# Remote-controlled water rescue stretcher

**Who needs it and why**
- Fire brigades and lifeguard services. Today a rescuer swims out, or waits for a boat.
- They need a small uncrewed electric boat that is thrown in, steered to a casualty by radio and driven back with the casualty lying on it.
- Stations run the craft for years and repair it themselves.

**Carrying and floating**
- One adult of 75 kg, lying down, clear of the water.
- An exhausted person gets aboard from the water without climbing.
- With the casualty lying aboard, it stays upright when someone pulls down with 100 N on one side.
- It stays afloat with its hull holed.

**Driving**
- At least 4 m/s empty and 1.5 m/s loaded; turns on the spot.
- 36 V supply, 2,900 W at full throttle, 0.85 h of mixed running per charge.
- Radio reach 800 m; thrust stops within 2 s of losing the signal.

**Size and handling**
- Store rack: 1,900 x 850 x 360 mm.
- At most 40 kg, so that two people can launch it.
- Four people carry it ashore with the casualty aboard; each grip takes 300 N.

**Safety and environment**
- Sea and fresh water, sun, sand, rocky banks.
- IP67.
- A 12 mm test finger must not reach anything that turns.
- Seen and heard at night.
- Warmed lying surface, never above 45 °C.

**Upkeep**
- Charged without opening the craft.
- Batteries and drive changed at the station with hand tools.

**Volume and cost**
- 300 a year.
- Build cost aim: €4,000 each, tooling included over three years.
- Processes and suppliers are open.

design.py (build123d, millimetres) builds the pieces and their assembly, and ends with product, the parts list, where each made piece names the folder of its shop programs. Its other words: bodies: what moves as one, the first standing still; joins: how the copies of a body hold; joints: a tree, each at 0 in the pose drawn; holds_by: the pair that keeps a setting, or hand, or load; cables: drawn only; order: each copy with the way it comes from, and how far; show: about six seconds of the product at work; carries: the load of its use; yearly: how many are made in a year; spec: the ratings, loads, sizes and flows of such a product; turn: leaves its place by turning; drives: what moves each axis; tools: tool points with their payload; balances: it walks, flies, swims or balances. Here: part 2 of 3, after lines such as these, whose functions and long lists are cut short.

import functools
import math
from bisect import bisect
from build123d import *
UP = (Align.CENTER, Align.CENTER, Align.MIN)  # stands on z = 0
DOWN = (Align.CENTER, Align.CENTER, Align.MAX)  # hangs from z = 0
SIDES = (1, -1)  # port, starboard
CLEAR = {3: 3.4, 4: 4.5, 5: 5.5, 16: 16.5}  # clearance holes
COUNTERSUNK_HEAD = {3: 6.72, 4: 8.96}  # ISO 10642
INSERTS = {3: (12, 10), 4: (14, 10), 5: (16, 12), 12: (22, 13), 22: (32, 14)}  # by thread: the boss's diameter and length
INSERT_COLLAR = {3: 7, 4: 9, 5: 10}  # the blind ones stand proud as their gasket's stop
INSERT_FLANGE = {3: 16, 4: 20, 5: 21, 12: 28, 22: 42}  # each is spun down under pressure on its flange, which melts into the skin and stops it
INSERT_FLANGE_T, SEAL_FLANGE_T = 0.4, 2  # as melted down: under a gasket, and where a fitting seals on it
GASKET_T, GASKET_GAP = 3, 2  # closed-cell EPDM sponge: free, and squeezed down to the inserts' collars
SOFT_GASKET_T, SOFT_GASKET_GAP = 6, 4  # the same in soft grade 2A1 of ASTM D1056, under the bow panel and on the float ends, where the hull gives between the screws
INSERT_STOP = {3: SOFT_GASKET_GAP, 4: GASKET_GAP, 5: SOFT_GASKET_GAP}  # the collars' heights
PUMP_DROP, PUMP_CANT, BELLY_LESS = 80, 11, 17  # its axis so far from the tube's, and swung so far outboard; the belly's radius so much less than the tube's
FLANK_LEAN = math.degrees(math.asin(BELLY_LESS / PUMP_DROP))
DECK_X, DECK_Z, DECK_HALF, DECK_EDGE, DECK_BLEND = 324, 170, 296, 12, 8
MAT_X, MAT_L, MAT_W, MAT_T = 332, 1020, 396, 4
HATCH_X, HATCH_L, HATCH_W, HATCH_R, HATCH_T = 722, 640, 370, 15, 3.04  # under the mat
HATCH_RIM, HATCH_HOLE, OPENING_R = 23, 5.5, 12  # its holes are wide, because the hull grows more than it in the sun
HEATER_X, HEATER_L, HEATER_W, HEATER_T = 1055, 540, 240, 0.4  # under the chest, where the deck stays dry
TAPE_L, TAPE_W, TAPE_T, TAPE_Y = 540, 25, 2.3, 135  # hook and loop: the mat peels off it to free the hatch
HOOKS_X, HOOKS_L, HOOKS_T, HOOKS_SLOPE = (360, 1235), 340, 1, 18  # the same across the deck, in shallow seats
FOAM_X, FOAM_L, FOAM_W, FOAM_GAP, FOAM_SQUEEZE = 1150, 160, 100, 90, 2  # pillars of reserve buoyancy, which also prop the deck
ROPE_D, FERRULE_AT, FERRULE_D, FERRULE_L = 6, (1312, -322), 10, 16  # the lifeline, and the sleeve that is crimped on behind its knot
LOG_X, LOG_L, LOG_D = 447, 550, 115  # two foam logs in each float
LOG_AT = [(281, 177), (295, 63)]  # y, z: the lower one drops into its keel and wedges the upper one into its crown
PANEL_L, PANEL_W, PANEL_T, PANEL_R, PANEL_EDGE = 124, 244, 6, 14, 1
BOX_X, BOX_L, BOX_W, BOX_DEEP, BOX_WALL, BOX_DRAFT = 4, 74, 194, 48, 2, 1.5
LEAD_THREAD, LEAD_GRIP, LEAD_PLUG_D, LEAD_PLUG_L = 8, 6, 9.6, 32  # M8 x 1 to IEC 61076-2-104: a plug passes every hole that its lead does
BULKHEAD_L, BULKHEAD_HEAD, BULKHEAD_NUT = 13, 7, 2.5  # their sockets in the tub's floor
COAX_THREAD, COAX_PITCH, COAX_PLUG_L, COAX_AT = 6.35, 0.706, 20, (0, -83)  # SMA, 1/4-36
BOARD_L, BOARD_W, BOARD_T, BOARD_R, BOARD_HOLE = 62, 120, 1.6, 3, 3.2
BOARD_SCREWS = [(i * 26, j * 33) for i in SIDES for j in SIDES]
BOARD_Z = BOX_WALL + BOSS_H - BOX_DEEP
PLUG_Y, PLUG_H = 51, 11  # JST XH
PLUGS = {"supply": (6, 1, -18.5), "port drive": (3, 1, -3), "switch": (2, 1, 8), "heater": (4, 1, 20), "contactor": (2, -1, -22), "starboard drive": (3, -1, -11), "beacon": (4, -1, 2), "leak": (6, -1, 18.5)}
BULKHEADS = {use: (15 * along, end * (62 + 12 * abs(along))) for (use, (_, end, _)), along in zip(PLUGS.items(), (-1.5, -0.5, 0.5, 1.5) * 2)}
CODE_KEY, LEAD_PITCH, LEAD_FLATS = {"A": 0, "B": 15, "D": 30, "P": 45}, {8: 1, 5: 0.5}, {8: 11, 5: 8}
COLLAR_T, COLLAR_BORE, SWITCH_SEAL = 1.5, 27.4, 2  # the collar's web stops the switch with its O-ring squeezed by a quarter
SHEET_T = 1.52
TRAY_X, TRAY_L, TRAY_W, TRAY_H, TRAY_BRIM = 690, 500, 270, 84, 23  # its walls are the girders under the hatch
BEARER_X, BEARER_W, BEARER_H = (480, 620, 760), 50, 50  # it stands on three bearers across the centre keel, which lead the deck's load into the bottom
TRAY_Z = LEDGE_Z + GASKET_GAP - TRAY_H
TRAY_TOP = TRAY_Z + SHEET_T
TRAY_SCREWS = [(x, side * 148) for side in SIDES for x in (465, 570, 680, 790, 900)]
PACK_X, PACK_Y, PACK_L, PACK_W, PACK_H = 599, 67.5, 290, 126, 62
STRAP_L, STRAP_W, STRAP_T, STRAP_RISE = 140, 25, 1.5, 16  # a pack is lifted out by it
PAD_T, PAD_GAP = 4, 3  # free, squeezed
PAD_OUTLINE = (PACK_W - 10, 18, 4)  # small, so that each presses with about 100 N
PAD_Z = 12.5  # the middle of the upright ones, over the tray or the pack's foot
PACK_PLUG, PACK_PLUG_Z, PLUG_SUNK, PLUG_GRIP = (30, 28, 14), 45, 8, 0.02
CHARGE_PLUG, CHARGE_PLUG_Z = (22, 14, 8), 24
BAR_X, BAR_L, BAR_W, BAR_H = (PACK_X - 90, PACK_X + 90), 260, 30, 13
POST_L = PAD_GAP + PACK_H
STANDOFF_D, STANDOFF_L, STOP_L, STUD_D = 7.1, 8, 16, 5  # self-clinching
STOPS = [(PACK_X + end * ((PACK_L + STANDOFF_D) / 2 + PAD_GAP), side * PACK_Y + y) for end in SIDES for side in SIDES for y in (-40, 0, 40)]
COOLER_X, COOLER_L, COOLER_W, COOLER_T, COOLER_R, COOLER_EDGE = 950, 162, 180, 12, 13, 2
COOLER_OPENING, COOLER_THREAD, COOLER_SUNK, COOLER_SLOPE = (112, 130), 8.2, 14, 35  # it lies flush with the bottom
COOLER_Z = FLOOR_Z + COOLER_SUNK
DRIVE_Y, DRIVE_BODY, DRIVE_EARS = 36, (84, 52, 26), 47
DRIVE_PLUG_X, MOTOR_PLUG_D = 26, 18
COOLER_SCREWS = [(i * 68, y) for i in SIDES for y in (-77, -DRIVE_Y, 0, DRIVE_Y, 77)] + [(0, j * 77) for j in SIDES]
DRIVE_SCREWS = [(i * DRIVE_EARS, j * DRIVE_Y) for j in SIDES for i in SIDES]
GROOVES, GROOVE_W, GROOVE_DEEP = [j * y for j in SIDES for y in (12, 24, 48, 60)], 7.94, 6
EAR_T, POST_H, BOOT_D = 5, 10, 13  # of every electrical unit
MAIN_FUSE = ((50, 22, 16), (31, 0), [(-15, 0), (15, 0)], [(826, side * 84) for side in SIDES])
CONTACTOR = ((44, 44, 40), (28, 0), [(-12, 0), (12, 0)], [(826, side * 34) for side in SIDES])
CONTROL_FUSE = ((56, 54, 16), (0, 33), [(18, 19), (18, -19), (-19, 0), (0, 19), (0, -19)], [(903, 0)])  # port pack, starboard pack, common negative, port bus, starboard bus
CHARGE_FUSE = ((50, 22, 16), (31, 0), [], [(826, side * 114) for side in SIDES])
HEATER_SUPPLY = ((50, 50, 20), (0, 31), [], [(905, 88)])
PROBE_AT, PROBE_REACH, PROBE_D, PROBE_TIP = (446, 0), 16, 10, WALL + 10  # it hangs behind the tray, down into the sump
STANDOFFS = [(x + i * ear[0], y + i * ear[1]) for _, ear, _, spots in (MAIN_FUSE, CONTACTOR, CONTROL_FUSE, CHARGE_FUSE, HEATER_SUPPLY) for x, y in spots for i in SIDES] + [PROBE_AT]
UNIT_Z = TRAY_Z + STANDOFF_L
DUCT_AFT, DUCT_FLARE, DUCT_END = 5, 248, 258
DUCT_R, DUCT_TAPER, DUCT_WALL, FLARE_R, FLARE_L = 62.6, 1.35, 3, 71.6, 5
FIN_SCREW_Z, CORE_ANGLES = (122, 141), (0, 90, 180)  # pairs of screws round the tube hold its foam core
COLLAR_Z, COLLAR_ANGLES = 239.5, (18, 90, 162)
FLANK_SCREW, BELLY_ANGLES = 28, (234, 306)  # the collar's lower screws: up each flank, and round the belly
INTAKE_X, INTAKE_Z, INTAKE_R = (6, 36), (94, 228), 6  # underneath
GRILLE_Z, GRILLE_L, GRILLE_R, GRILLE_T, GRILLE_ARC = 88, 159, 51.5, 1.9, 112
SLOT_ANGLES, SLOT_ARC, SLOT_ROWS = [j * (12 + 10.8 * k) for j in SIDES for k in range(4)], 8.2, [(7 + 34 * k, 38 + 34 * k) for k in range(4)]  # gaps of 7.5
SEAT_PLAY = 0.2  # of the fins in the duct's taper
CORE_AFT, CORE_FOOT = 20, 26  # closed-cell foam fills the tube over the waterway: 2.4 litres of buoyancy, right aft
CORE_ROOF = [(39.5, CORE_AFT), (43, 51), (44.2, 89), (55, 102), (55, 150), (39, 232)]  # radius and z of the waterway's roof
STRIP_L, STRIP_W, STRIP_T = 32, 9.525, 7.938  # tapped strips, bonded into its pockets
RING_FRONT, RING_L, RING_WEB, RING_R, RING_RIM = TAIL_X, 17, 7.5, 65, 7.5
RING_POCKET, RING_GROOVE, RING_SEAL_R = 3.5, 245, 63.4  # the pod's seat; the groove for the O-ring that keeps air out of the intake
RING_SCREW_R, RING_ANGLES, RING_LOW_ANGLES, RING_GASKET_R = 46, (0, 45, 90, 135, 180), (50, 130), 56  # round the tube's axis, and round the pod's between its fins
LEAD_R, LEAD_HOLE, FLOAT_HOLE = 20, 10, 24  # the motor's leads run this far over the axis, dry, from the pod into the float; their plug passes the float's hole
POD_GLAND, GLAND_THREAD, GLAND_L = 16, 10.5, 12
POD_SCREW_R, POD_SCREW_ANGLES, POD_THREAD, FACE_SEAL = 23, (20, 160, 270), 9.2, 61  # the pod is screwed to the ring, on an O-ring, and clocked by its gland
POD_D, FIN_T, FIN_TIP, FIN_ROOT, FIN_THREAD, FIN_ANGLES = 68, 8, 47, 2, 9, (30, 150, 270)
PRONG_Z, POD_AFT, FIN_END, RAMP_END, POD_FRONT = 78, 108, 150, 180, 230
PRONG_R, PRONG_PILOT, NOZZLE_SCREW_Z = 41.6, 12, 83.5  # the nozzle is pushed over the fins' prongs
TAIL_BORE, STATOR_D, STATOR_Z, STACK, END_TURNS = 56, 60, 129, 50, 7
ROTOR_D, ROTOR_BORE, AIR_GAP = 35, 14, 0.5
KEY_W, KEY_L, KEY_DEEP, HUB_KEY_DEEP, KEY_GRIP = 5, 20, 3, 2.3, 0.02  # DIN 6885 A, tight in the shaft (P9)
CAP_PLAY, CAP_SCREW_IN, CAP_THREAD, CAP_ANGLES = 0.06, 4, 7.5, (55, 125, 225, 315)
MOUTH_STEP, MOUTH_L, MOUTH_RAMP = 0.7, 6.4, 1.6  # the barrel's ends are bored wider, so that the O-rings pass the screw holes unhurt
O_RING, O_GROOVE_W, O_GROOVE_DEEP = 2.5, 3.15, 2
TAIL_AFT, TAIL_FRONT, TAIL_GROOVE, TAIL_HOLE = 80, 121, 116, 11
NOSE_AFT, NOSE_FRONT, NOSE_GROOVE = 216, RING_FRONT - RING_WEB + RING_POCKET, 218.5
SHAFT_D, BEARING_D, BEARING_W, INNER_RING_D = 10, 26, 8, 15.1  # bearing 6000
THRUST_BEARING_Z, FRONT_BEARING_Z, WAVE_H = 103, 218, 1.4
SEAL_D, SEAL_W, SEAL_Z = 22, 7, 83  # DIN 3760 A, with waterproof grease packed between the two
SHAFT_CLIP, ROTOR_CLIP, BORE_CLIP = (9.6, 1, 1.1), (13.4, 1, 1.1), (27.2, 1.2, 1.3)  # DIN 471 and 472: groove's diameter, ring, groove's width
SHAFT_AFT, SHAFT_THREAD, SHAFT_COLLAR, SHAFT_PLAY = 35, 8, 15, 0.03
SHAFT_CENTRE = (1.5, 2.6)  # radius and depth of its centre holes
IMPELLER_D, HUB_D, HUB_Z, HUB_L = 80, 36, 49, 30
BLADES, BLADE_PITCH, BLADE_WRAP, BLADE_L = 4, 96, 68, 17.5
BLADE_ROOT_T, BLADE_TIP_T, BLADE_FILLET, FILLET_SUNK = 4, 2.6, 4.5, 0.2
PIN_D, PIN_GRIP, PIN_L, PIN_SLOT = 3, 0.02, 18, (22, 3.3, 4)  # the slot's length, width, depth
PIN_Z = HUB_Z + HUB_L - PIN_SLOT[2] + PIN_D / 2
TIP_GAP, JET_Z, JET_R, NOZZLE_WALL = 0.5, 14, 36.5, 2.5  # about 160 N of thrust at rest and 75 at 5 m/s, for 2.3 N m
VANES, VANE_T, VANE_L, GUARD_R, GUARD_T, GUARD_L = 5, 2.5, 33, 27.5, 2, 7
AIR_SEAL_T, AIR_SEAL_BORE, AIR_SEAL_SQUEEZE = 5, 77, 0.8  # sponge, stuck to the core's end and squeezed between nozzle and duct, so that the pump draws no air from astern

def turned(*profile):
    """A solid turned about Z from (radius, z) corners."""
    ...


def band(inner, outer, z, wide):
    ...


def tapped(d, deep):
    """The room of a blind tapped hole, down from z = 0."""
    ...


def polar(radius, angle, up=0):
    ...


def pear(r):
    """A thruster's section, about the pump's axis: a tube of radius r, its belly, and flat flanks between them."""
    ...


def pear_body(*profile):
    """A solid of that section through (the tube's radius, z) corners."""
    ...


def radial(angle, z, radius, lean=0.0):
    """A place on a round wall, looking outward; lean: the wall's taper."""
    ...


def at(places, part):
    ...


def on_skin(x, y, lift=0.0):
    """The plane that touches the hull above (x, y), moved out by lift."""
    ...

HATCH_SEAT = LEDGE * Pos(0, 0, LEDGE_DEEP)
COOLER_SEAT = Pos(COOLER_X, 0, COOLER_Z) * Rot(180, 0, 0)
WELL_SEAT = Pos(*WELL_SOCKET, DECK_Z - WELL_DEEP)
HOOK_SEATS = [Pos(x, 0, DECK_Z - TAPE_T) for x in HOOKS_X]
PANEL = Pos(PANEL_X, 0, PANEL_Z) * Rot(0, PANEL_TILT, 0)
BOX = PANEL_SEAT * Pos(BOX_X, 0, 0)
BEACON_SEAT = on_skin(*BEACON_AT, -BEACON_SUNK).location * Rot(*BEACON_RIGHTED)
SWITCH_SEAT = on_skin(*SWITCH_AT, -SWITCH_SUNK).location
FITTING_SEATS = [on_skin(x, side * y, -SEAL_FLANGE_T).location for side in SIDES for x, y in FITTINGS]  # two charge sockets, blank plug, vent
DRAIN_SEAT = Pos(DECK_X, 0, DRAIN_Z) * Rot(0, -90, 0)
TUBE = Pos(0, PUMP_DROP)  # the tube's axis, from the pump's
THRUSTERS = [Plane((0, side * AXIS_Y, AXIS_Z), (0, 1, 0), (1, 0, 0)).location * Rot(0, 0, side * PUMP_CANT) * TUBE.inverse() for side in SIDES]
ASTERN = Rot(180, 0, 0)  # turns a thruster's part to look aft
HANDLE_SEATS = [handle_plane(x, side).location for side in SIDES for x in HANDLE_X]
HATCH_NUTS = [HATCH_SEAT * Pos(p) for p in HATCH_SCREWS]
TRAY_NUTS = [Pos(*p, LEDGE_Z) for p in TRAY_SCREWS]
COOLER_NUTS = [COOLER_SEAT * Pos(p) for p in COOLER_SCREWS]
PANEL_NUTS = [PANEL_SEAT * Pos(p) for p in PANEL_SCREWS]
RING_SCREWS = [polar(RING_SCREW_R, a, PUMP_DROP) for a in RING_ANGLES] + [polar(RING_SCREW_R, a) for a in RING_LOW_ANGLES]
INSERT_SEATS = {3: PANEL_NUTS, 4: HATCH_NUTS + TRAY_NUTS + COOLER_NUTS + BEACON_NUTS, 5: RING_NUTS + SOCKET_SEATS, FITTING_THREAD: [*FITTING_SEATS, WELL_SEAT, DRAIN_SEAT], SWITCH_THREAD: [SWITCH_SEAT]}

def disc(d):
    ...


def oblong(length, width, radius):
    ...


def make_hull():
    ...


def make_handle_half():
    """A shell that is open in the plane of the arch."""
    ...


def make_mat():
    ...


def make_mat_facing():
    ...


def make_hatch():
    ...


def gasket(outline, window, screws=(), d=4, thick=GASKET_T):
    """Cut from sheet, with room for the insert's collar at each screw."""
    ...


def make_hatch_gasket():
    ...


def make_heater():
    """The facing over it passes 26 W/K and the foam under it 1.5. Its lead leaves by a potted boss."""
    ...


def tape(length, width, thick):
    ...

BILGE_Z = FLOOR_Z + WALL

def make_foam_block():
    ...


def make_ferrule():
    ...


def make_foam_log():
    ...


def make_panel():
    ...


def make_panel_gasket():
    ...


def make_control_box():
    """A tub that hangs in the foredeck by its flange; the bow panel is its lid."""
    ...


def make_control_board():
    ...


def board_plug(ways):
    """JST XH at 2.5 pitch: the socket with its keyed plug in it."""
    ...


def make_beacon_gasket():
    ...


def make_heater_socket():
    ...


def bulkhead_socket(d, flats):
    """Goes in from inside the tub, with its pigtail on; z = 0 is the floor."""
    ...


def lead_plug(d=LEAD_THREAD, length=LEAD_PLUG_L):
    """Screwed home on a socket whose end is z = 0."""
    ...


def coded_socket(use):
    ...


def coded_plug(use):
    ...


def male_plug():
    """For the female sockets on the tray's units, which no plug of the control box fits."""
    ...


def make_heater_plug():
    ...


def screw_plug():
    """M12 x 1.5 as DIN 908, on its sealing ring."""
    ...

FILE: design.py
# ================================================================ battery bay
def channel(length, width, high):
    """A sheet with both long edges bent up, along X."""
    with BuildPart() as bent:
        with BuildSketch(Plane.YZ) as section:
            for wall, mode in ((0, Mode.ADD), (SHEET_T, Mode.SUBTRACT)):
                with Locations((0, high)):
                    RectangleRounded(width - 2 * wall, 2 * (high - wall), 2 * SHEET_T - wall, mode=mode)
            Rectangle(width, high, align=(Align.CENTER, Align.MIN), mode=Mode.INTERSECT)
        extrude(amount=length / 2, both=True)
    return bent.part


# The holes in the tray's floor, from its middle: x, y, diameter
TRAY_HOLES = [(x - TRAY_X, y, d) for spots, d in ((STANDOFFS + STOPS, STANDOFF_D), ([(x, 0) for x in BAR_X], STUD_D)) for x, y in spots]


def make_tray():
    """A hat section, screwed to the ledge by its brims."""
    t, wall, edge = SHEET_T, TRAY_W / 2, TRAY_W / 2 + TRAY_BRIM
    with BuildPart() as tray:
        with BuildSketch(Plane.YZ) as section:
            Polygon((0, 0), (wall, 0), (wall, TRAY_H), (edge, TRAY_H), (edge, TRAY_H + t), (wall - t, TRAY_H + t), (wall - t, t), (0, t), align=None)
            for corner, radius in (((wall, 0), 2 * t), ((wall - t, t), t), ((wall, TRAY_H), t), ((wall - t, TRAY_H + t), 2 * t)):
                fillet(section.vertices().sort_by_distance(corner)[0], radius)
            mirror(about=Plane.YZ)
        extrude(amount=TRAY_L / 2, both=True)
        for x, y, d in TRAY_HOLES + [(x - TRAY_X, y, CLEAR[4]) for x, y in TRAY_SCREWS]:
            with Locations((x, y)):
                Hole(d / 2)
    return tray.part


def make_bearer():
    with BuildPart() as bearer:
        Box(BEARER_W, TRAY_W, BEARER_H, align=DOWN)
    return bearer.part


def make_clamp_bar():
    bent = channel(BAR_L, BAR_W, BAR_H)
    with BuildPart() as bar:
        add(bent)
        Hole(CLEAR[5] / 2)
    return bar.part


def make_pack_pad():
    with BuildPart() as pad:
        with BuildSketch():
            RectangleRounded(*PAD_OUTLINE)
        extrude(amount=PAD_T)
    return pad.part


def make_pack():
    with BuildPart() as pack:
        Box(PACK_L, PACK_W, PACK_H, align=UP)
        fillet(pack.edges(), 3)
        with BuildSketch(Plane.YZ.offset(PACK_L / 2)):
            for size, z in ((PACK_PLUG, PACK_PLUG_Z), (CHARGE_PLUG, CHARGE_PLUG_Z)):
                with Locations((0, z)):
                    Trapezoid(*size[1:], 75)  # keyed socket
        extrude(amount=-PLUG_SUNK, mode=Mode.SUBTRACT)
        with BuildSketch(Plane.XZ.shift_origin((0, 0, PACK_H))):
            for inside, mode in ((0, Mode.ADD), (STRAP_T, Mode.SUBTRACT)):
                Trapezoid(STRAP_L - 3 * inside, STRAP_RISE - inside, 40, align=(Align.CENTER, Align.MIN), mode=mode)
        extrude(amount=STRAP_W / 2, both=True)
    return pack.part


def pack_plug(size):
    with BuildPart() as plug:
        with BuildSketch(Plane.YZ):
            Trapezoid(*size[1:], 75)
            offset(amount=PLUG_GRIP, kind=Kind.INTERSECTION)
        extrude(amount=size[0])
    return plug.part


def make_cooling_plate():
    """Wetted and screwed on from below; z = 0 is its dry face."""
    hole = tapped(4, COOLER_THREAD)
    with BuildPart() as plate:
        with BuildSketch():
            RectangleRounded(COOLER_L, COOLER_W, COOLER_R)
        extrude(amount=-COOLER_T)
        chamfer(plate.faces().sort_by(Axis.Z)[0].edges(), COOLER_EDGE)
        with Locations(*[(0, y, -COOLER_T) for y in GROOVES]):
            Box(COOLER_L, GROOVE_W, GROOVE_DEEP, align=UP, mode=Mode.SUBTRACT)
        with Locations(*DRIVE_SCREWS):
            add(hole, mode=Mode.SUBTRACT)
        with Locations(*COOLER_SCREWS):
            Hole(CLEAR[4] / 2)
    return plate.part


def make_cooler_gasket():
    return gasket(oblong(COOLER_L, COOLER_W, COOLER_R), oblong(*COOLER_OPENING, OPENING_R), COOLER_SCREWS)


def potted_unit(body, ears, posts=(), socket=False):
    """A sealed electrical unit: a block with two screw ears; on its top, terminal posts under their rubber boots, or a female M8 socket."""
    with BuildPart() as unit:
        with BuildSketch():
            RectangleRounded(*body[:2], 4)
        extrude(amount=body[2])
        with BuildSketch():
            SlotCenterToCenter(2 * math.hypot(*ears), 10, rotation=90 * bool(ears[1]))
        extrude(amount=EAR_T)
        with Locations(ears, (-ears[0], -ears[1])):
            Hole(CLEAR[4] / 2)
        for spot in posts:
            with Locations((*spot, body[2])):
                Cone(BOOT_D / 2, BOOT_D / 2 - 1.5, POST_H, align=UP)
        if socket:
            Cylinder(BOOT_D / 2, body[2] + POST_H, align=UP)
            with Locations((0, 0, body[2] + POST_H)):
                Hole(LEAD_THREAD / 2, LEAD_GRIP + 2)
    return unit.part


def make_motor_controller():
    unit = potted_unit(DRIVE_BODY, (DRIVE_EARS, 0))
    with BuildPart() as drive:
        add(unit)
        with BuildSketch(Plane.XY.offset(DRIVE_BODY[2])):
            with Locations((DRIVE_PLUG_X, 0)):
                RegularPolygon(MOTOR_PLUG_D / 2, 5, major_radius=False)  # keyed socket
        extrude(amount=-PLUG_SUNK, mode=Mode.SUBTRACT)
    return drive.part


def make_motor_plug():
    with BuildPart() as plug:
        with BuildSketch():
            RegularPolygon(MOTOR_PLUG_D / 2 + PLUG_GRIP, 5, major_radius=False)
        extrude(amount=PLUG_SUNK + 4)
        Cylinder(MOTOR_PLUG_D / 2 - 1, PLUG_SUNK + 14, align=UP)
    return plug.part


def make_leak_probe():
    """A stem with two bare pins that stop just over the sump's floor."""
    drop = UNIT_Z - PROBE_TIP
    with BuildPart() as probe:
        with Locations((-PROBE_REACH / 2, 0)):
            Box(PROBE_REACH + 14, 14, EAR_T, align=UP)
        Hole(CLEAR[4] / 2)
        with Locations((-PROBE_REACH, 0)):
            Cylinder(PROBE_D / 2, drop - 8, align=DOWN)
            with Locations((0, 3), (0, -3)):
                Cylinder(1, drop, align=DOWN)
    return probe.part


# ================================================================ thruster
def duct_r(z):
    return DUCT_R + z * math.tan(math.radians(DUCT_TAPER))


def fin_r(z):
    """What seats in the belly's taper."""
    return duct_r(z) - BELLY_LESS - DUCT_WALL - SEAT_PLAY


def on_tube(angle, z):
    return TUBE * radial(angle, z, duct_r(z), DUCT_TAPER)


def on_belly(angle, z):
    return radial(angle, z, duct_r(z) - BELLY_LESS, DUCT_TAPER)


CORE_SCREWS = [on_tube(a, z) for a in CORE_ANGLES for z in FIN_SCREW_Z]
FIN_SCREWS = [on_belly(FIN_ANGLES[-1], z) for z in FIN_SCREW_Z]  # they hold the grille too
FLANK_SCREWS = [on_belly(90 - side * (90 + FLANK_LEAN), COLLAR_Z) * Pos(0, side * FLANK_SCREW) for side in SIDES]
COLLAR_SCREWS = [*(on_tube(a, COLLAR_Z) for a in COLLAR_ANGLES), *FLANK_SCREWS, *(on_belly(a, COLLAR_Z) for a in BELLY_ANGLES)]  # and so do the last two of these
UNDER_DUCT = Pos(0, 0, -DUCT_WALL - SEAT_PLAY)
STRIPS = [on_tube(a, sum(FIN_SCREW_Z) / 2) * UNDER_DUCT for a in CORE_ANGLES]
STRIP_HOLES = [(z - sum(FIN_SCREW_Z) / 2, 0) for z in FIN_SCREW_Z]
GRILLE_SEAT = Pos(0, BELLY_LESS - duct_r(GRILLE_Z), GRILLE_Z) * Rot(DUCT_TAPER, 0, 0) * Pos(0, GRILLE_R, 0)
GRILLE_HOLES = [(GRILLE_SEAT.inverse() * place, CLEAR[d]) for screws, d in ((FIN_SCREWS, 4), (COLLAR_SCREWS, 5)) for place in screws[-2:]]
DUCT_HOLES = [(place, CLEAR[d]) for screws, d in ((CORE_SCREWS + FIN_SCREWS, 4), (COLLAR_SCREWS, 5)) for place in screws]
TAIL_SCREWS, NOSE_SCREWS = ([radial(a, z, POD_D / 2) for a in CAP_ANGLES] for z in (POD_AFT + CAP_SCREW_IN, POD_FRONT - CAP_SCREW_IN))
DUCT_OUTSIDE = [(duct_r(DUCT_AFT + 2) - 1.5, DUCT_AFT), (duct_r(DUCT_AFT + 2), DUCT_AFT + 2), (duct_r(DUCT_FLARE), DUCT_FLARE), (FLARE_R - 0.5, DUCT_FLARE + FLARE_L), (FLARE_R, DUCT_END - 2.8), (FLARE_R, DUCT_END)]
END_WALL = DUCT_AFT + DUCT_WALL
DUCT_INSIDE = [(duct_r(END_WALL) - DUCT_WALL, END_WALL), (duct_r(RING_FRONT) - DUCT_WALL, RING_FRONT), (FLARE_R - DUCT_WALL, DUCT_END - 2), (FLARE_R - DUCT_WALL + 0.1, DUCT_END)]
JET_HOLE = [(0, DUCT_AFT), (JET_R + 1.5, DUCT_AFT), (JET_R + 2, END_WALL), (0, END_WALL)]


def intake_windows():
    """What the mould's slide leaves open."""
    with BuildPart() as windows:
        with BuildSketch(Plane.XZ.offset(20)):
            with Locations(*[(side * sum(INTAKE_X) / 2, sum(INTAKE_Z) / 2) for side in SIDES]):
                RectangleRounded(INTAKE_X[1] - INTAKE_X[0], INTAKE_Z[1] - INTAKE_Z[0], INTAKE_R)
        extrude(amount=70, taper=-1)
    return windows.part


def make_duct():
    """Tube and belly in one moulding, shut astern but for the jet's hole."""
    outside, rooms = pear_body(*DUCT_OUTSIDE), [pear_body(*DUCT_INSIDE), turned(*JET_HOLE), intake_windows()]
    with BuildPart() as duct:
        add(outside)
        for room in rooms:
            add(room, mode=Mode.SUBTRACT)
        for place, d in DUCT_HOLES:
            with Locations(place):
                Hole(d / 2, 2 * DUCT_WALL)
    return duct.part


def make_nut_strip():
    with BuildPart() as strip:
        Box(STRIP_L, STRIP_W, STRIP_T, align=DOWN)
        with Locations(*STRIP_HOLES):
            Hole(4 / 2)
    return strip.part


def make_tube_core():
    """Its underside is the waterway's roof."""
    aft, front = CORE_ROOF[0][1], CORE_ROOF[-1][1]
    body, waterway = pear_body(*[(duct_r(z) - DUCT_WALL, z) for z in (aft, front)]), turned((0, aft), *CORE_ROOF, (0, front))
    with BuildPart() as core:
        add(body)
        split(bisect_by=Plane.ZX.offset(CORE_FOOT))
        add(waterway, mode=Mode.SUBTRACT)
        with Locations(*STRIPS):
            Box(STRIP_L, STRIP_W, 2 * STRIP_T, mode=Mode.SUBTRACT)
    return core.part


def make_grille():
    with BuildPart() as grille:
        for middle, arc, (low, high), mode in [(0, GRILLE_ARC, (0, GRILLE_L), Mode.ADD)] + [(a, SLOT_ARC, row, Mode.SUBTRACT) for a in SLOT_ANGLES for row in SLOT_ROWS]:
            past = mode == Mode.SUBTRACT
            with BuildSketch(Plane.XZ.rotated((0, 0, 270 + middle - arc / 2))):
                with Locations((GRILLE_R - past, low)):
                    Rectangle(GRILLE_T + 2 * past, high - low, align=(Align.MIN, Align.MIN))
            revolve(axis=Axis.Z, revolution_arc=arc, mode=mode)
        for place, d in GRILLE_HOLES:
            with Locations(place):
                Hole(d / 2, 3)
    return grille.part


RING_AFT = RING_FRONT - RING_L
RING_LEAD, RING_BREAK = 1, 0.5  # chamfers
RING_OUTSIDE = [(RING_R - RING_LEAD, RING_AFT), (RING_R, RING_AFT + RING_LEAD), (RING_R, RING_FRONT - RING_BREAK), (RING_R - RING_BREAK, RING_FRONT)]
RING_FACE, POD_SEAT_R = RING_FRONT - RING_WEB, POD_D / 2 + CAP_PLAY
POD_SEAT = [(0, RING_FACE), (POD_SEAT_R + 0.3, RING_FACE), (POD_SEAT_R, RING_FACE + 0.3), (POD_SEAT_R, NOSE_FRONT), (0, NOSE_FRONT)]
POD_SCREWS = [polar(POD_SCREW_R, a) for a in POD_SCREW_ANGLES]
ANODE = on_belly(FIN_ANGLES[0], sum(FIN_SCREW_Z) / 2) * UNDER_DUCT  # on a bare spot of a fin's tip


def make_mounting_ring():
    """A bulkhead on the float's end, which carries the pod, and over which the duct is pushed."""
    blank, pod_seat = pear_body(*RING_OUTSIDE), turned(*POD_SEAT)
    pocket, groove = Pos(0, 0, RING_AFT) * pear(RING_R - RING_RIM), Pos(0, 0, RING_GROOVE) * (pear(RING_R + 1) - pear(RING_SEAL_R))
    with BuildPart() as ring:
        add(blank)
        extrude(pocket, amount=RING_FACE - RING_AFT, dir=(0, 0, 1), mode=Mode.SUBTRACT)
        extrude(groove, amount=O_GROOVE_W, dir=(0, 0, 1), mode=Mode.SUBTRACT)
        add(pod_seat, mode=Mode.SUBTRACT)
        with Locations(*[(*p, RING_FRONT) for p in RING_SCREWS]):
            Hole(CLEAR[5] / 2)
        with Locations(*[(*p, RING_FRONT) for p in POD_SCREWS]):
            CounterSinkHole(CLEAR[4] / 2, COUNTERSUNK_HEAD[4] / 2, counter_sink_angle=90)
        with Locations((0, LEAD_R, RING_FRONT)):
            Hole(CLEAR[POD_GLAND] / 2)
        with Locations(*COLLAR_SCREWS):
            Hole(5 / 2, 14)
    return ring.part


def make_ring_gasket():
    return gasket(pear(RING_GASKET_R), disc(FLOAT_HOLE).moved(Pos(0, LEAD_R)), RING_SCREWS, 5, SOFT_GASKET_T)


def pod_section():
    """The extrusion: a tube with three fins, which carry the nozzle and cool the motor."""
    with BuildSketch() as section:
        Circle(POD_D / 2)
        for angle in FIN_ANGLES:
            Rectangle(FIN_TIP, FIN_T, rotation=angle, align=(Align.MIN, Align.CENTER))
        fillet([v for v in section.vertices() if math.hypot(v.X, v.Y) < POD_D / 2 + 1], FIN_ROOT)
    return section.sketch


FIN_LAND = POD_D / 2 + FIN_ROOT + 0.5
TAIL_MOUTH, NOSE_MOUTH, STATOR_SEAT = TAIL_BORE / 2 + MOUTH_STEP, STATOR_D / 2 + MOUTH_STEP, STATOR_D / 2 + 0.02
TAIL_STEP, NOSE_STEP = POD_AFT + MOUTH_L, POD_FRONT - MOUTH_L
FIN_AFT = PRONG_Z + PRONG_PILOT + 6
POD_OUTSIDE = [(PRONG_R - 0.3, PRONG_Z), (PRONG_R, PRONG_Z + 0.5), (PRONG_R, PRONG_Z + PRONG_PILOT), (fin_r(FIN_AFT), FIN_AFT), (fin_r(FIN_END), FIN_END), (FIN_LAND, RAMP_END), (FIN_LAND, POD_FRONT)]
POD_PRONGS = [(FIN_LAND + 0.5, PRONG_Z), (FIN_LAND, PRONG_Z + 0.5), (FIN_LAND, POD_AFT), (TAIL_MOUTH + 0.5, POD_AFT), (TAIL_MOUTH, POD_AFT + 1), (TAIL_MOUTH, TAIL_STEP), (TAIL_BORE / 2, TAIL_STEP + MOUTH_RAMP)]
POD_BORE = [(NOSE_MOUTH + 0.5, POD_FRONT), (NOSE_MOUTH, POD_FRONT - 1), (NOSE_MOUTH, NOSE_STEP), (STATOR_SEAT, NOSE_STEP - MOUTH_RAMP), (STATOR_SEAT, STATOR_Z), (TAIL_BORE / 2, STATOR_Z)]
SLEEVE_R = PRONG_R + 0.1
NOZZLE_SCREWS = [radial(a, NOZZLE_SCREW_Z, SLEEVE_R + NOZZLE_WALL - 0.15) for a in FIN_ANGLES]


def make_pod_barrel():
    section, blank, hole = pod_section(), turned(*POD_OUTSIDE, *POD_BORE, *POD_PRONGS[::-1]), tapped(4, FIN_THREAD)
    with BuildPart() as barrel:
        extrude(section, amount=POD_FRONT)
        add(blank, mode=Mode.INTERSECT)
        with Locations(*[place * UNDER_DUCT for place in FIN_SCREWS], ANODE):
            add(hole, mode=Mode.SUBTRACT)
        with Locations(*TAIL_SCREWS, *NOSE_SCREWS):
            Hole(CLEAR[3] / 2, 8)
        with Locations(*NOZZLE_SCREWS):
            Hole(3 / 2, 10)
    return barrel.part


TAIL_R, NOSE_R = TAIL_MOUTH - CAP_PLAY / 2, NOSE_MOUTH - CAP_PLAY / 2  # the caps' pilots
TAIL_NECK, NOSE_NECK = TAIL_BORE / 2 - CAP_PLAY, STATOR_SEAT - CAP_PLAY  # and what carries their O-rings
BEARING_R, CLIP_Z = BEARING_D / 2 + 0.005, THRUST_BEARING_Z + BEARING_W
TAIL_SPIGOT = [(TAIL_NECK - 0.5, TAIL_FRONT), (TAIL_NECK, TAIL_FRONT - 0.8), (TAIL_NECK, TAIL_STEP + 1), (TAIL_R, TAIL_STEP - 0.2), (TAIL_R, POD_AFT), (POD_D / 2, POD_AFT), (POD_D / 2, POD_AFT - 4)]
TAIL_CONE = [(HUB_D / 2, TAIL_AFT), (POD_D / 2, POD_AFT - 4)]
TAIL_INSIDE = [(BEARING_R + 0.5, TAIL_FRONT), (BEARING_R, TAIL_FRONT - 1), (BEARING_R, THRUST_BEARING_Z), (SEAL_D / 2 + 0.4, THRUST_BEARING_Z), (SEAL_D / 2, THRUST_BEARING_Z - 1.2), (SEAL_D / 2, SEAL_Z), (TAIL_HOLE / 2, SEAL_Z), (TAIL_HOLE / 2, TAIL_AFT)]
NOSE_SPIGOT = [(NOSE_NECK - 0.5, NOSE_AFT), (NOSE_NECK, NOSE_AFT + 0.8), (NOSE_NECK, NOSE_STEP - 1), (NOSE_R, NOSE_STEP + 0.2), (NOSE_R, POD_FRONT), (POD_D / 2, POD_FRONT), (POD_D / 2, NOSE_FRONT - O_GROOVE_DEEP - 0.3)]
NOSE_END = [(FACE_SEAL / 2 - 0.3, NOSE_FRONT), (FACE_SEAL / 2, NOSE_FRONT - 0.3), (FACE_SEAL / 2, NOSE_FRONT - O_GROOVE_DEEP), (POD_D / 2 - 0.3, NOSE_FRONT - O_GROOVE_DEEP)]
WAVE_SEAT = FRONT_BEARING_Z + BEARING_W + WAVE_H
NOSE_INSIDE = [(BEARING_R + 0.5, NOSE_AFT), (BEARING_R + 0.005, NOSE_AFT + 1), (BEARING_R + 0.005, WAVE_SEAT), (10, WAVE_SEAT), (10, WAVE_SEAT + 1.6), (0, WAVE_SEAT + 1.6)]


def make_tail_cap():
    """Holds both lip seals and the bearing that takes the thrust."""
    blank, hole = turned(*TAIL_SPIGOT, TAIL_CONE[0], *TAIL_INSIDE[::-1]), tapped(3, CAP_THREAD)
    grooves = band(TAIL_BORE / 2 - O_GROOVE_DEEP, POD_D, TAIL_GROOVE, O_GROOVE_W), band(SHAFT_D, BORE_CLIP[0] / 2, CLIP_Z, BORE_CLIP[2])
    with BuildPart() as cap:
        add(blank)
        add(grooves, mode=Mode.SUBTRACT)
        with Locations(*[place * Pos(0, 0, TAIL_R - POD_D / 2) for place in TAIL_SCREWS]):
            add(hole, mode=Mode.SUBTRACT)
    return cap.part


def make_nose_cap():
    """Holds the floating bearing and the leads' gland, and seats in the mounting ring."""
    blank, groove = turned(*NOSE_SPIGOT, *NOSE_END[::-1], (0, NOSE_FRONT), *NOSE_INSIDE[::-1]), band(STATOR_D / 2 - O_GROOVE_DEEP, POD_D, NOSE_GROOVE, O_GROOVE_W)
    hole, mount, gland = tapped(3, CAP_THREAD), tapped(4, POD_THREAD), tapped(POD_GLAND, GLAND_THREAD)
    with BuildPart() as cap:
        add(blank)
        add(groove, mode=Mode.SUBTRACT)
        with Locations(*[place * Pos(0, 0, NOSE_R - POD_D / 2) for place in NOSE_SCREWS]):
            add(hole, mode=Mode.SUBTRACT)
        with Locations(*[(*p, NOSE_FRONT) for p in POD_SCREWS]):
            add(mount, mode=Mode.SUBTRACT)
        with Locations((0, LEAD_R, NOSE_FRONT)):
            add(gland, mode=Mode.SUBTRACT)
            Hole(LEAD_HOLE / 2)
    return cap.part


def make_stator():
    r, bore, turns = STATOR_D / 2, ROTOR_D / 2 + AIR_GAP, TAIL_BORE / 2 - 1
    half = [(bore, 0), (bore + 1.5, 0), (bore + 1.5, 2 - END_TURNS), (bore + 3.5, -END_TURNS), (turns - 2, -END_TURNS), (turns, 2 - END_TURNS), (turns, 0), (r, 0)]
    return turned(*half, *[(radius, STACK - z) for radius, z in half[::-1]])


def make_rotor():
    with BuildPart() as rotor:
        with BuildSketch():
            Circle(ROTOR_D / 2)
            Circle(ROTOR_BORE / 2, mode=Mode.SUBTRACT)
            Rectangle(KEY_W + KEY_GRIP, ROTOR_BORE / 2 + HUB_KEY_DEEP, align=(Align.CENTER, Align.MIN), mode=Mode.SUBTRACT)
        extrude(amount=STACK)
    return rotor.part


SHAFT_FRONT, KEY_Z = FRONT_BEARING_Z + BEARING_W + 0.5, STATOR_Z + STACK / 2
JOURNAL_R, HUB_SEAT_R, ROTOR_SEAT_R = SHAFT_D / 2 + 0.003, (SHAFT_D - SHAFT_PLAY) / 2, (ROTOR_BORE - SHAFT_PLAY) / 2
SHAFT_AFT_END = [(SHAFT_THREAD / 2 - 1, SHAFT_AFT), (SHAFT_THREAD / 2, SHAFT_AFT + 1), (SHAFT_THREAD / 2, HUB_Z + 1), (HUB_SEAT_R, HUB_Z + 4), (HUB_SEAT_R, THRUST_BEARING_Z - SHAFT_CLIP[2]), (JOURNAL_R, THRUST_BEARING_Z), (JOURNAL_R, CLIP_Z), (SHAFT_COLLAR / 2, CLIP_Z)]
SHAFT_FRONT_END = [(JOURNAL_R - 0.5, SHAFT_FRONT), (JOURNAL_R, SHAFT_FRONT - 0.8), (JOURNAL_R, FRONT_BEARING_Z), (ROTOR_SEAT_R - 0.5, FRONT_BEARING_Z), (ROTOR_SEAT_R, FRONT_BEARING_Z - 1), (ROTOR_SEAT_R, STATOR_Z), (SHAFT_COLLAR / 2, STATOR_Z)]
# Grooves: diameter, from, width
SHAFT_GROOVES = [(SHAFT_THREAD - 1.8, HUB_Z - 1.65, 2.65), (SHAFT_CLIP[0], THRUST_BEARING_Z - SHAFT_CLIP[2], SHAFT_CLIP[2]), (ROTOR_CLIP[0], STATOR_Z + STACK, ROTOR_CLIP[2])]


def make_shaft():
    r, deep = SHAFT_CENTRE
    blank = turned((0, SHAFT_AFT + deep), (r, SHAFT_AFT), *SHAFT_AFT_END, *SHAFT_FRONT_END[::-1], (r, SHAFT_FRONT), (0, SHAFT_FRONT - deep))
    grooves = [band(d / 2, SHAFT_COLLAR, z, wide) for d, z, wide in SHAFT_GROOVES]
    with BuildPart() as shaft:
        add(blank)
        add(grooves, mode=Mode.SUBTRACT)
        with BuildSketch(Plane((0, ROTOR_BORE / 2 - KEY_DEEP, KEY_Z), (0, 0, 1), (0, 1, 0))):
            SlotOverall(KEY_L, KEY_W)
        extrude(amount=KEY_W, mode=Mode.SUBTRACT)
        with Locations(radial(0, PIN_Z, 0)):
            Hole((PIN_D - PIN_GRIP) / 2)
    return shaft.part


def blade_face():
    """A blade's forward face in a plane through the axis, from inside the hub to beyond the tip: (radius, z) of the fillet's ends, then the tip."""
    sunk = HUB_D / 2 - FILLET_SUNK
    return (sunk, BLADE_ROOT_T / 2 + BLADE_FILLET), (sunk + BLADE_FILLET, BLADE_ROOT_T / 2), (IMPELLER_D / 2 + 1, BLADE_TIP_T / 2)


IMPELLER_HALF = [(SHAFT_D / 2, HUB_L / 2 - 0.5), (SHAFT_D / 2 + 0.5, HUB_L / 2), (HUB_D / 2 - 0.5, HUB_L / 2), (HUB_D / 2, HUB_L / 2 - 0.5), (HUB_D / 2, BLADE_L / 2), (IMPELLER_D / 2, BLADE_L / 2)]


def make_port_impeller():
    """Right-handed helical blades; the blank's two faces bevel their edges. z = 0 is its middle."""
    rise, (hub, root, tip) = BLADE_PITCH * BLADE_WRAP / 360, blade_face()
    blank = turned(*IMPELLER_HALF, *[(r, -z) for r, z in IMPELLER_HALF[::-1]])
    with BuildPart() as blade:
        with BuildSketch(Plane.XZ):
            with BuildLine():
                Polyline((hub[0] - 1, 0), (hub[0] - 1, hub[1]), hub)
                RadiusArc(hub, root, -BLADE_FILLET)
                Polyline(root, tip, (tip[0], 0))
                mirror(about=Plane.XZ)
            make_face()
        sweep(path=Edge.make_helix(BLADE_PITCH, rise, HUB_D / 2), is_frenet=True)
    with BuildPart() as impeller:
        Cylinder(HUB_D / 2, HUB_L)
        with Locations((0, 0, -rise / 2)):
            with PolarLocations(0, BLADES, -BLADE_WRAP / 2):
                add(blade.part)
        add(blank, mode=Mode.INTERSECT)
        with BuildSketch(Plane.XY.offset(HUB_L / 2)):
            SlotOverall(*PIN_SLOT[:2])
        extrude(amount=-PIN_SLOT[2], mode=Mode.SUBTRACT)
    return impeller.part


def make_starboard_impeller():
    return mirror(make_port_impeller(), Plane.XZ)


SHROUD_R, SLEEVE_END, CONE_R = IMPELLER_D / 2 + TIP_GAP, PRONG_Z + PRONG_PILOT - 1, HUB_D / 2 + 0.5
NOZZLE_OUTSIDE = [(JET_R + NOZZLE_WALL - 1, JET_Z), (JET_R + NOZZLE_WALL + 0.2, JET_Z + 1.5), (SHROUD_R + NOZZLE_WALL, HUB_Z + 2), (SLEEVE_R + NOZZLE_WALL - 0.05, PRONG_Z), (SLEEVE_R + NOZZLE_WALL + 0.1, SLEEVE_END)]
NOZZLE_INSIDE = [(SLEEVE_R + 1, SLEEVE_END), (SLEEVE_R + 0.05, SLEEVE_END - 2), (SLEEVE_R - 0.05, PRONG_Z), (SHROUD_R + 0.35, PRONG_Z), (SHROUD_R, HUB_Z + 2), (JET_R, JET_Z)]
CONE_OUTSIDE = [(0, DUCT_AFT + 1), (8, DUCT_AFT + 1), (CONE_R, JET_Z)]
CONE_INSIDE = [(HUB_D / 2, HUB_Z - 1), (HUB_D / 2 - 2, HUB_Z - 1), (HUB_D / 2 - 2.4, JET_Z + 1), (7, DUCT_AFT + 1 + NOZZLE_WALL), (0, DUCT_AFT + 1 + NOZZLE_WALL)]


def nozzle_moulding():
    """Shroud, straightening vanes, finger guard and tail cone in one moulding."""
    shroud, cone = turned(*NOZZLE_OUTSIDE, *NOZZLE_INSIDE), turned(*CONE_OUTSIDE, *CONE_INSIDE)
    low, high = GUARD_R - GUARD_T / 2, GUARD_R + GUARD_T / 2
    guard = turned((low, JET_Z), (high, JET_Z), (high - 0.15, JET_Z + GUARD_L), (low + 0.15, JET_Z + GUARD_L))
    inner = HUB_D / 2 - 1
    with BuildPart() as vane:
        with BuildSketch(Plane.XY.offset(JET_Z)):
            with Locations((inner, 0)):
                Rectangle(JET_R + 1 - inner, VANE_T, align=(Align.MIN, Align.CENTER))
        with BuildSketch(Plane.XY.offset(JET_Z + VANE_L)):
            with Locations((inner, 0)):
                Rectangle(SHROUD_R + 1 - inner, VANE_T - 1, align=(Align.MIN, Align.CENTER))
        loft()
    with BuildPart() as nozzle:
        add([shroud, cone, guard])
        with PolarLocations(0, VANES, 90):
            add(vane.part)
    return nozzle.part


def make_nozzle():
    moulding = nozzle_moulding()
    with BuildPart() as nozzle:
        add(moulding)
        with Locations(*NOZZLE_SCREWS):
            CounterSinkHole(CLEAR[3] / 2, COUNTERSUNK_HEAD[3] / 2, 2 * NOZZLE_WALL, counter_sink_angle=90)
    return nozzle.part


AIR_SEAL_R = duct_r(CORE_AFT) - DUCT_WALL + AIR_SEAL_SQUEEZE


def make_air_seal():
    outline = pear(AIR_SEAL_R)
    with BuildPart() as seal:
        extrude(outline, amount=AIR_SEAL_T, dir=(0, 0, 1))
        Hole(AIR_SEAL_BORE / 2)
    return seal.part

# ================================================================ standard parts
def with_socket(body, top, flats, deep):
    with BuildPart() as screw:
        add(body)
        with BuildSketch(Plane.XY.offset(top)):
            RegularPolygon(flats / 2, 6, major_radius=False)
        extrude(amount=-deep, mode=Mode.SUBTRACT)
    return screw.part


def button_screw(d, length):
    """ISO 7380."""
    r, head, high, flats = d / 2, 0.95 * d, 0.55 * d, {3: 2, 4: 2.5, 5: 3}[d]
    with BuildPart() as body:
        with BuildSketch(Plane.XZ):
            with BuildLine():
                Polyline((0.4 * d, high), (0, high), (0, -length), (0.76 * r, -length), (r, 0.12 * d - length), (r, 0), (head, 0), (head, 0.08 * d))
                RadiusArc((head, 0.08 * d), (0.4 * d, high), -d)
            make_face()
        revolve(axis=Axis.Z)
    return with_socket(body.part, high, flats, 0.35 * d)


def countersunk_screw(d, length):
    """ISO 10642."""
    r, head = d / 2, COUNTERSUNK_HEAD[d] / 2
    return with_socket(turned((0, -length), (0.8 * r, -length), (r, 0.1 * d - length), (r, r - head), (head, 0), (0, 0)), 0, {3: 2, 4: 2.5}[d], 0.37 * d)


def tapping_screw():
    """2.9 x 9.5, for plastics."""
    body = turned((0, -9.5), (0.3, -9.5), (1.45, -7.2), (1.45, 0), (2.75, 0), (2.75, 1.4), (1.8, 2.4), (0, 2.4))
    with BuildPart() as screw:
        add(body)
        with BuildSketch(Plane.XY.offset(2.4)):
            for angle in (0, 90):
                Rectangle(2.8, 0.7, rotation=angle)
        extrude(amount=-1.3, mode=Mode.SUBTRACT)
    return screw.part


def hex_nut(d, flats, high):
    with BuildPart() as nut:
        with BuildSketch():
            RegularPolygon(flats / 2, 6, major_radius=False)
            Circle(d / 2, mode=Mode.SUBTRACT)
        extrude(amount=high)
    return nut.part


def lock_nut():
    """ISO 7040 M8."""
    body, crown = hex_nut(SHAFT_THREAD, 13, 6.8), turned((4, 6.8), (6.1, 6.8), (5.2, 9.2), (4, 9.2))
    with BuildPart() as nut:
        add([body, crown])
    return nut.part


def weld_insert(d):
    """Those for screws are closed at the far end; those for fittings are tapped through, and the fitting seals on their flange."""
    boss, length = INSERTS[d]
    with BuildPart() as insert:
        Cylinder(boss / 2, length, align=DOWN)
        chamfer(insert.edges().sort_by(Axis.Z)[0], 1)
        Cylinder(INSERT_FLANGE[d] / 2, INSERT_FLANGE_T if d in INSERT_COLLAR else SEAL_FLANGE_T, align=UP)
        if d in INSERT_COLLAR:
            Cylinder(INSERT_COLLAR[d] / 2, INSERT_STOP[d], align=UP)
        with Locations((0, 0, (d in INSERT_COLLAR) - length)):
            Cylinder(d / 2, 2 * length, align=UP, mode=Mode.SUBTRACT)
    return insert.part


def cable_gland(d, flats, high, thread, cable):
    """With its sealing ring, and a plain bore in which the leads are potted."""
    body = turned((0, -thread), (d / 2, -thread), (d / 2, 0), (flats / 2, 0), (flats / 2, 1), (d / 2, 1), (d / 2, 9), (flats / 2, 9), (flats / 2, high - 4), (flats / 2 - 3, high), (0, high))
    with BuildPart() as gland:
        add(body)
        for z, amount in ((1, 4.5), (9, high - 16)):
            with BuildSketch(Plane.XY.offset(z)):
                RegularPolygon(flats / 2 + 0.01, 6, major_radius=False)
            extrude(amount=amount)
        Hole(cable / 2 + 0.1)
    return gland.part


def o_ring(bore, cord=O_RING):
    with BuildPart() as ring:
        Torus((bore + cord) / 2, cord / 2)
    return ring.part


def duct_o_ring():
    """As it lies in the mounting ring's groove."""
    path = pear(RING_SEAL_R + O_RING / 2).wire()
    with BuildPart() as ring:
        with BuildSketch(Plane(path @ 0, (0, 0, 1), path % 0)):
            Circle(O_RING / 2)
        sweep(path=path)
    return ring.part


def lip_seal():
    r, out, w = SHAFT_D / 2, SEAL_D / 2, SEAL_W
    return turned((out - 0.4, 0), (out, 0.7), (out, w - 0.7), (out - 0.4, w), (out - 1.6, w), (out - 1.6, 2), (r + 2, 2), (r + 2, 4), (r + 2.8, 4.6), (r + 2.4, 6.6), (r + 1.6, 6.6), (r - 0.1, 5), (r + 1.4, 2), (r + 1.5, 0))


def circlip(sizes, wide, gap):
    """In its groove; wide is negative for one in a bore."""
    r = sizes[0] / 2
    with BuildPart() as clip:
        with BuildSketch():
            Circle(max(r, r + wide))
            Circle(min(r, r + wide), mode=Mode.SUBTRACT)
            with Locations(*[(side * (gap / 2 + 1.6), -math.sqrt((r + 0.95 * wide) ** 2 - (gap / 2 + 1.6) ** 2)) for side in SIDES]):
                Circle(1.5)
                Circle(0.6, mode=Mode.SUBTRACT)
            Rectangle(gap, 2 * r, align=(Align.CENTER, Align.MAX), mode=Mode.SUBTRACT)
        extrude(amount=sizes[1])
    return clip.part


def wave_washer():
    wave = (WAVE_H - 0.3) / 2
    rims = [Edge.make_spline([(*polar(r, a), wave + wave * math.cos(math.radians(3 * a))) for a in range(0, 360, 10)], periodic=True) for r in (10.7, 12.8)]
    with BuildPart() as washer:
        extrude(Face.make_surface_from_curves(*rims), amount=0.3, dir=(0, 0, 1))
    return washer.part


def parallel_key():
    with BuildPart() as key:
        with BuildSketch():
            SlotOverall(KEY_L + KEY_GRIP, KEY_W + KEY_GRIP)
        extrude(amount=KEY_W)
    return key.part


def pin(d, length):
    r, end = d / 2, 0.1 * d
    return turned((0, 0), (r - end, 0), (r, end), (r, length - end), (r - end, length), (0, length))


# ================================================================ assembly
ON_GASKET, ON_FLANGE = Pos(0, 0, GASKET_GAP), Pos(0, 0, SEAL_FLANGE_T)
ON_FITTINGS = [place * ON_FLANGE for place in FITTING_SEATS]
TRAY = Pos(TRAY_X, 0, TRAY_Z)
ON_HATCH = HATCH_SEAT * Pos(0, 0, GASKET_GAP + HATCH_T)
COOLER = Pos(COOLER_X, 0, COOLER_Z - GASKET_GAP)
LOGS = [Pos(LOG_X, side * y, z) * Rot(0, 90, 0) for side in SIDES for y, z in LOG_AT]
PACKS = [Pos(PACK_X, side * PACK_Y, TRAY_TOP + PAD_GAP) for side in SIDES]
# Two under each pack, below the bars, and one outboard, all stuck to the tray; one stuck to each of its ends
TRAY_PADS = [Pos(x, side * PACK_Y, TRAY_TOP) * Rot(0, 0, 90) for side in SIDES for x in BAR_X] + [Pos(PACK_X, side * (TRAY_W / 2 - SHEET_T), TRAY_Z + PAD_Z) * Rot(side * 90, 0, 0) for side in SIDES]
END_PADS = [pack * Rot(0, 0, turn) * Plane.YZ.offset(PACK_L / 2).location * Pos(0, PAD_Z) for pack in PACKS for turn in (0, 180)]
BOARD = BOX * Pos(0, 0, BOARD_Z)
BOX_SOCKETS = {use: BOX * Pos(*p, BOX_WALL - BOX_DEEP) for use, p in BULKHEADS.items()}
COAX_SOCKET = BOX * Pos(*COAX_AT, BOX_WALL - BOX_DEEP)
UNDER_FLOOR, ON_BULKHEAD = Pos(0, 0, -BOX_WALL - BULKHEAD_NUT), Pos(0, 0, -BULKHEAD_L) * ASTERN
UNIT_SOCKETS = [Pos(*p, UNIT_Z + unit[0][2] + POST_H) for unit in (CHARGE_FUSE, HEATER_SUPPLY) for p in unit[3]]
FERRULE = on_skin(*FERRULE_AT, FERRULE_D / 2 + 0.5).location * Rot(90, 0, 0)
IN_WELL = WELL_SEAT * ON_FLANGE * Pos(0, 0, 2 + LEAD_GRIP)
BEACON, SWITCH = BEACON_SEAT * ON_GASKET, SWITCH_SEAT * ON_FLANGE * Pos(0, 0, COLLAR_T)
GRILLE_SCREWS = [GRILLE_SEAT * place * Pos(0, 0, GRILLE_T + 0.03 * (d == CLEAR[5])) for place, d in GRILLE_HOLES]


def plug_place(use):
    _, end, x = PLUGS[use]
    return BOARD * Pos(x, end * PLUG_Y, BOARD_T) * Rot(0, 0, 90 - 90 * end)


def on_tray(unit):
    body, ears, posts, spots = unit
    return at([Pos(*p, UNIT_Z) for p in spots], potted_unit(body, ears, posts, socket=not posts))


def in_thrusters(part, *places):
    """Copies for the port thruster, then for the starboard one."""
    return [axis * place * part for axis in THRUSTERS for place in places or [Pos()]]


def along(z):
    return Pos(0, 0, z)


if __name__ == "__main__":
    m4x12, m4x20, m5x12 = button_screw(4, 12), button_screw(4, 20), button_screw(5, 12)
    assembly = Compound(children=[
        make_hull(),  # Hull-1
        *at([place * Rot(0, 0, turn) for place in HANDLE_SEATS for turn in (0, 180)], make_handle_half()),  # Handle half
        *at(INSERT_SEATS[3], weld_insert(3)),  # Insert M3
        *at(INSERT_SEATS[4], weld_insert(4)),  # Insert M4
        *at(INSERT_SEATS[5], weld_insert(5)),  # Insert M5
        *at(INSERT_SEATS[12], weld_insert(12)),  # Insert M12
        *at(INSERT_SEATS[22], weld_insert(22)),  # Insert M22
        DRAIN_SEAT * ON_FLANGE * screw_plug(),  # Drain plug-1
        ON_FITTINGS[2] * screw_plug(),  # Blank plug-1
        ON_FITTINGS[3] * screw_plug(),  # Vent-1
        *at([Pos(FOAM_X, side * (FOAM_W + FOAM_GAP) / 2, BILGE_Z) for side in SIDES], make_foam_block()),  # Foam block
        *at(LOGS, make_foam_log()),  # Foam log
        # deck
        Pos(MAT_X, 0, DECK_Z) * make_mat(),  # Deck mat-1
        Pos(HEATER_X, 0, DECK_Z + MAT_T - HEATER_T) * make_heater(),  # Heater-1
        Pos(MAT_X, 0, DECK_Z + MAT_T) * make_mat_facing(),  # Mat facing-1
        WELL_SEAT * ON_FLANGE * make_heater_socket(),  # Heater socket-1
        IN_WELL * make_heater_plug(),  # Heater plug-1
        HATCH_SEAT * make_hatch_gasket(),  # Hatch gasket-1
        HATCH_SEAT * ON_GASKET * make_hatch(),  # Hatch-1
        *at([ON_HATCH * Pos(0, side * TAPE_Y) for side in SIDES], tape(TAPE_L, TAPE_W, TAPE_T)),  # Hatch tape
        *at(HOOK_SEATS, tape(TAPE_W, HOOKS_L, HOOKS_T)),  # Deck hooks
        *at([place * along(HOOKS_T) for place in HOOK_SEATS], tape(TAPE_W, HOOKS_L, TAPE_T - HOOKS_T)),  # Deck loops
        *at([nut * along(GASKET_GAP + HATCH_T) for nut in HATCH_NUTS], m4x12),  # Hatch screw
        FERRULE * make_ferrule(),  # Rope ferrule-1
        # battery bay
        TRAY * make_tray(),  # Tray-1
        *at([Pos(x, 0, TRAY_Z) for x in BEARER_X], make_bearer()),  # Bearer
        *at([nut * along(GASKET_GAP + SHEET_T) for nut in TRAY_NUTS], button_screw(4, 10)),  # Tray screw
        *at([Pos(*p, TRAY_Z) for p in STANDOFFS], band(2, STANDOFF_D / 2, 0, STANDOFF_L)),  # Standoff
        *at([Pos(*p, TRAY_Z) for p in STOPS], band(2, STANDOFF_D / 2, 0, STOP_L)),  # Pack stop
        *at([Pos(x, 0, TRAY_Z) for x in BAR_X], turned((0, 0), (2.5, 0), (2.5, 11.4), (1.9, 12), (0, 12))),  # Stud
        *at([Pos(x, 0, TRAY_TOP) for x in BAR_X], hex_nut(5, 8, POST_L)),  # Post
        *at(TRAY_PADS + END_PADS, make_pack_pad()),  # Pack pad
        *at(PACKS, make_pack()),  # Battery pack
        *at([pack * Pos(PACK_L / 2 - PLUG_SUNK, 0, PACK_PLUG_Z) for pack in PACKS], pack_plug(PACK_PLUG)),  # Pack plug
        *at([pack * Pos(PACK_L / 2 - PLUG_SUNK, 0, CHARGE_PLUG_Z) for pack in PACKS], pack_plug(CHARGE_PLUG)),  # Charge plug
        *at([Pos(x, 0, TRAY_TOP + POST_L) * Rot(0, 0, 90) for x in BAR_X], make_clamp_bar()),  # Clamp bar
        *at([Pos(x, 0, TRAY_TOP + POST_L + SHEET_T) for x in BAR_X], m5x12),  # Bar screw
        COOLER * make_cooling_plate(),  # Cooling plate-1
        COOLER_SEAT * make_cooler_gasket(),  # Cooler gasket-1
        *at([nut * along(GASKET_GAP + COOLER_T) for nut in COOLER_NUTS], m4x20),  # Cooler screw
        *at([COOLER * Pos(0, side * DRIVE_Y) for side in SIDES], make_motor_controller()),  # Motor controller
        *at([COOLER * Pos(DRIVE_PLUG_X, side * DRIVE_Y, DRIVE_BODY[2] - PLUG_SUNK) for side in SIDES], make_motor_plug()),  # Motor plug
        *at([COOLER * Pos(*p, EAR_T) for p in DRIVE_SCREWS], m4x12),  # Controller screw
        *on_tray(MAIN_FUSE),  # Main fuse
        *on_tray(CONTROL_FUSE),  # Control fuse
        *on_tray(CHARGE_FUSE),  # Charge fuse
        *on_tray(CONTACTOR),  # Contactor
        *on_tray(HEATER_SUPPLY),  # Isolating converter
        Pos(*PROBE_AT, UNIT_Z) * make_leak_probe(),  # Leak probe-1
        *at([Pos(*p, UNIT_Z + EAR_T) for p in STANDOFFS], m4x12),  # Unit screw
        # bow
        BOX * make_control_box(),  # Control box-1
        BOX_SOCKETS["supply"] * coded_socket("supply"),  # Box socket M8 4A-1
        BOX_SOCKETS["port drive"] * coded_socket("port drive"),  # Box socket M8 6A-1
        BOX_SOCKETS["switch"] * coded_socket("switch"),  # Box socket M8 3A-1
        BOX_SOCKETS["heater"] * coded_socket("heater"),  # Box socket M8 4D-1
        BOX_SOCKETS["contactor"] * coded_socket("contactor"),  # Box socket M8 4P-1
        BOX_SOCKETS["starboard drive"] * coded_socket("starboard drive"),  # Box socket M8 8A-1
        BOX_SOCKETS["beacon"] * coded_socket("beacon"),  # Box socket M8 5B-1
        BOX_SOCKETS["leak"] * coded_socket("leak"),  # Box socket M5 3A-1
        *at([place * UNDER_FLOOR for use, place in BOX_SOCKETS.items() if use != "leak"], hex_nut(8, LEAD_FLATS[8], BULKHEAD_NUT)),  # Socket nut
        BOX_SOCKETS["leak"] * UNDER_FLOOR * hex_nut(5, LEAD_FLATS[5], BULKHEAD_NUT),  # Socket nut M5-1
        BOX_SOCKETS["supply"] * ON_BULKHEAD * coded_plug("supply"),  # Lead plug M8 4A-1
        BOX_SOCKETS["port drive"] * ON_BULKHEAD * coded_plug("port drive"),  # Lead plug M8 6A-1
        BOX_SOCKETS["switch"] * ON_BULKHEAD * coded_plug("switch"),  # Lead plug M8 3A-1
        BOX_SOCKETS["heater"] * ON_BULKHEAD * coded_plug("heater"),  # Lead plug M8 4D-1
        BOX_SOCKETS["contactor"] * ON_BULKHEAD * coded_plug("contactor"),  # Lead plug M8 4P-1
        BOX_SOCKETS["starboard drive"] * ON_BULKHEAD * coded_plug("starboard drive"),  # Lead plug M8 8A-1
        BOX_SOCKETS["beacon"] * ON_BULKHEAD * coded_plug("beacon"),  # Lead plug M8 5B-1
        BOX_SOCKETS["leak"] * ON_BULKHEAD * coded_plug("leak"),  # Lead plug M5 3A-1
        *at(UNIT_SOCKETS[:2], male_plug()),  # Charge lead plug
        UNIT_SOCKETS[2] * male_plug(),  # Heater lead plug-1
        COAX_SOCKET * bulkhead_socket(COAX_THREAD, 10),  # Aerial socket-1
        COAX_SOCKET * UNDER_FLOOR * hex_nut(COAX_THREAD, 8, BULKHEAD_NUT),  # Aerial nut-1
        COAX_SOCKET * ON_BULKHEAD * lead_plug(COAX_THREAD, COAX_PLUG_L),  # Aerial plug-1
        BOARD * make_control_board(),  # Control board-1
        *at([BOARD * Pos(*p, BOARD_T) for p in BOARD_SCREWS], tapping_screw()),  # Board screw
        *at([plug_place(use) for use in PLUGS if PLUGS[use][0] == 2], board_plug(2)),  # Two-way connector
        *at([plug_place(use) for use in PLUGS if PLUGS[use][0] == 3], board_plug(3)),  # Three-way connector
        *at([plug_place(use) for use in PLUGS if PLUGS[use][0] == 4], board_plug(4)),  # Four-way connector
        *at([plug_place(use) for use in PLUGS if PLUGS[use][0] == 6], board_plug(6)),  # Six-way connector
        BOX * make_panel_gasket(),  # Panel gasket-1
        PANEL * make_panel(),  # Bow panel-1
        *at([nut * along(SOFT_GASKET_GAP + PANEL_T) for nut in PANEL_NUTS], countersunk_screw(3, 16)),  # Panel screw
        BEACON_SEAT * make_beacon_gasket(),  # Beacon gasket-1
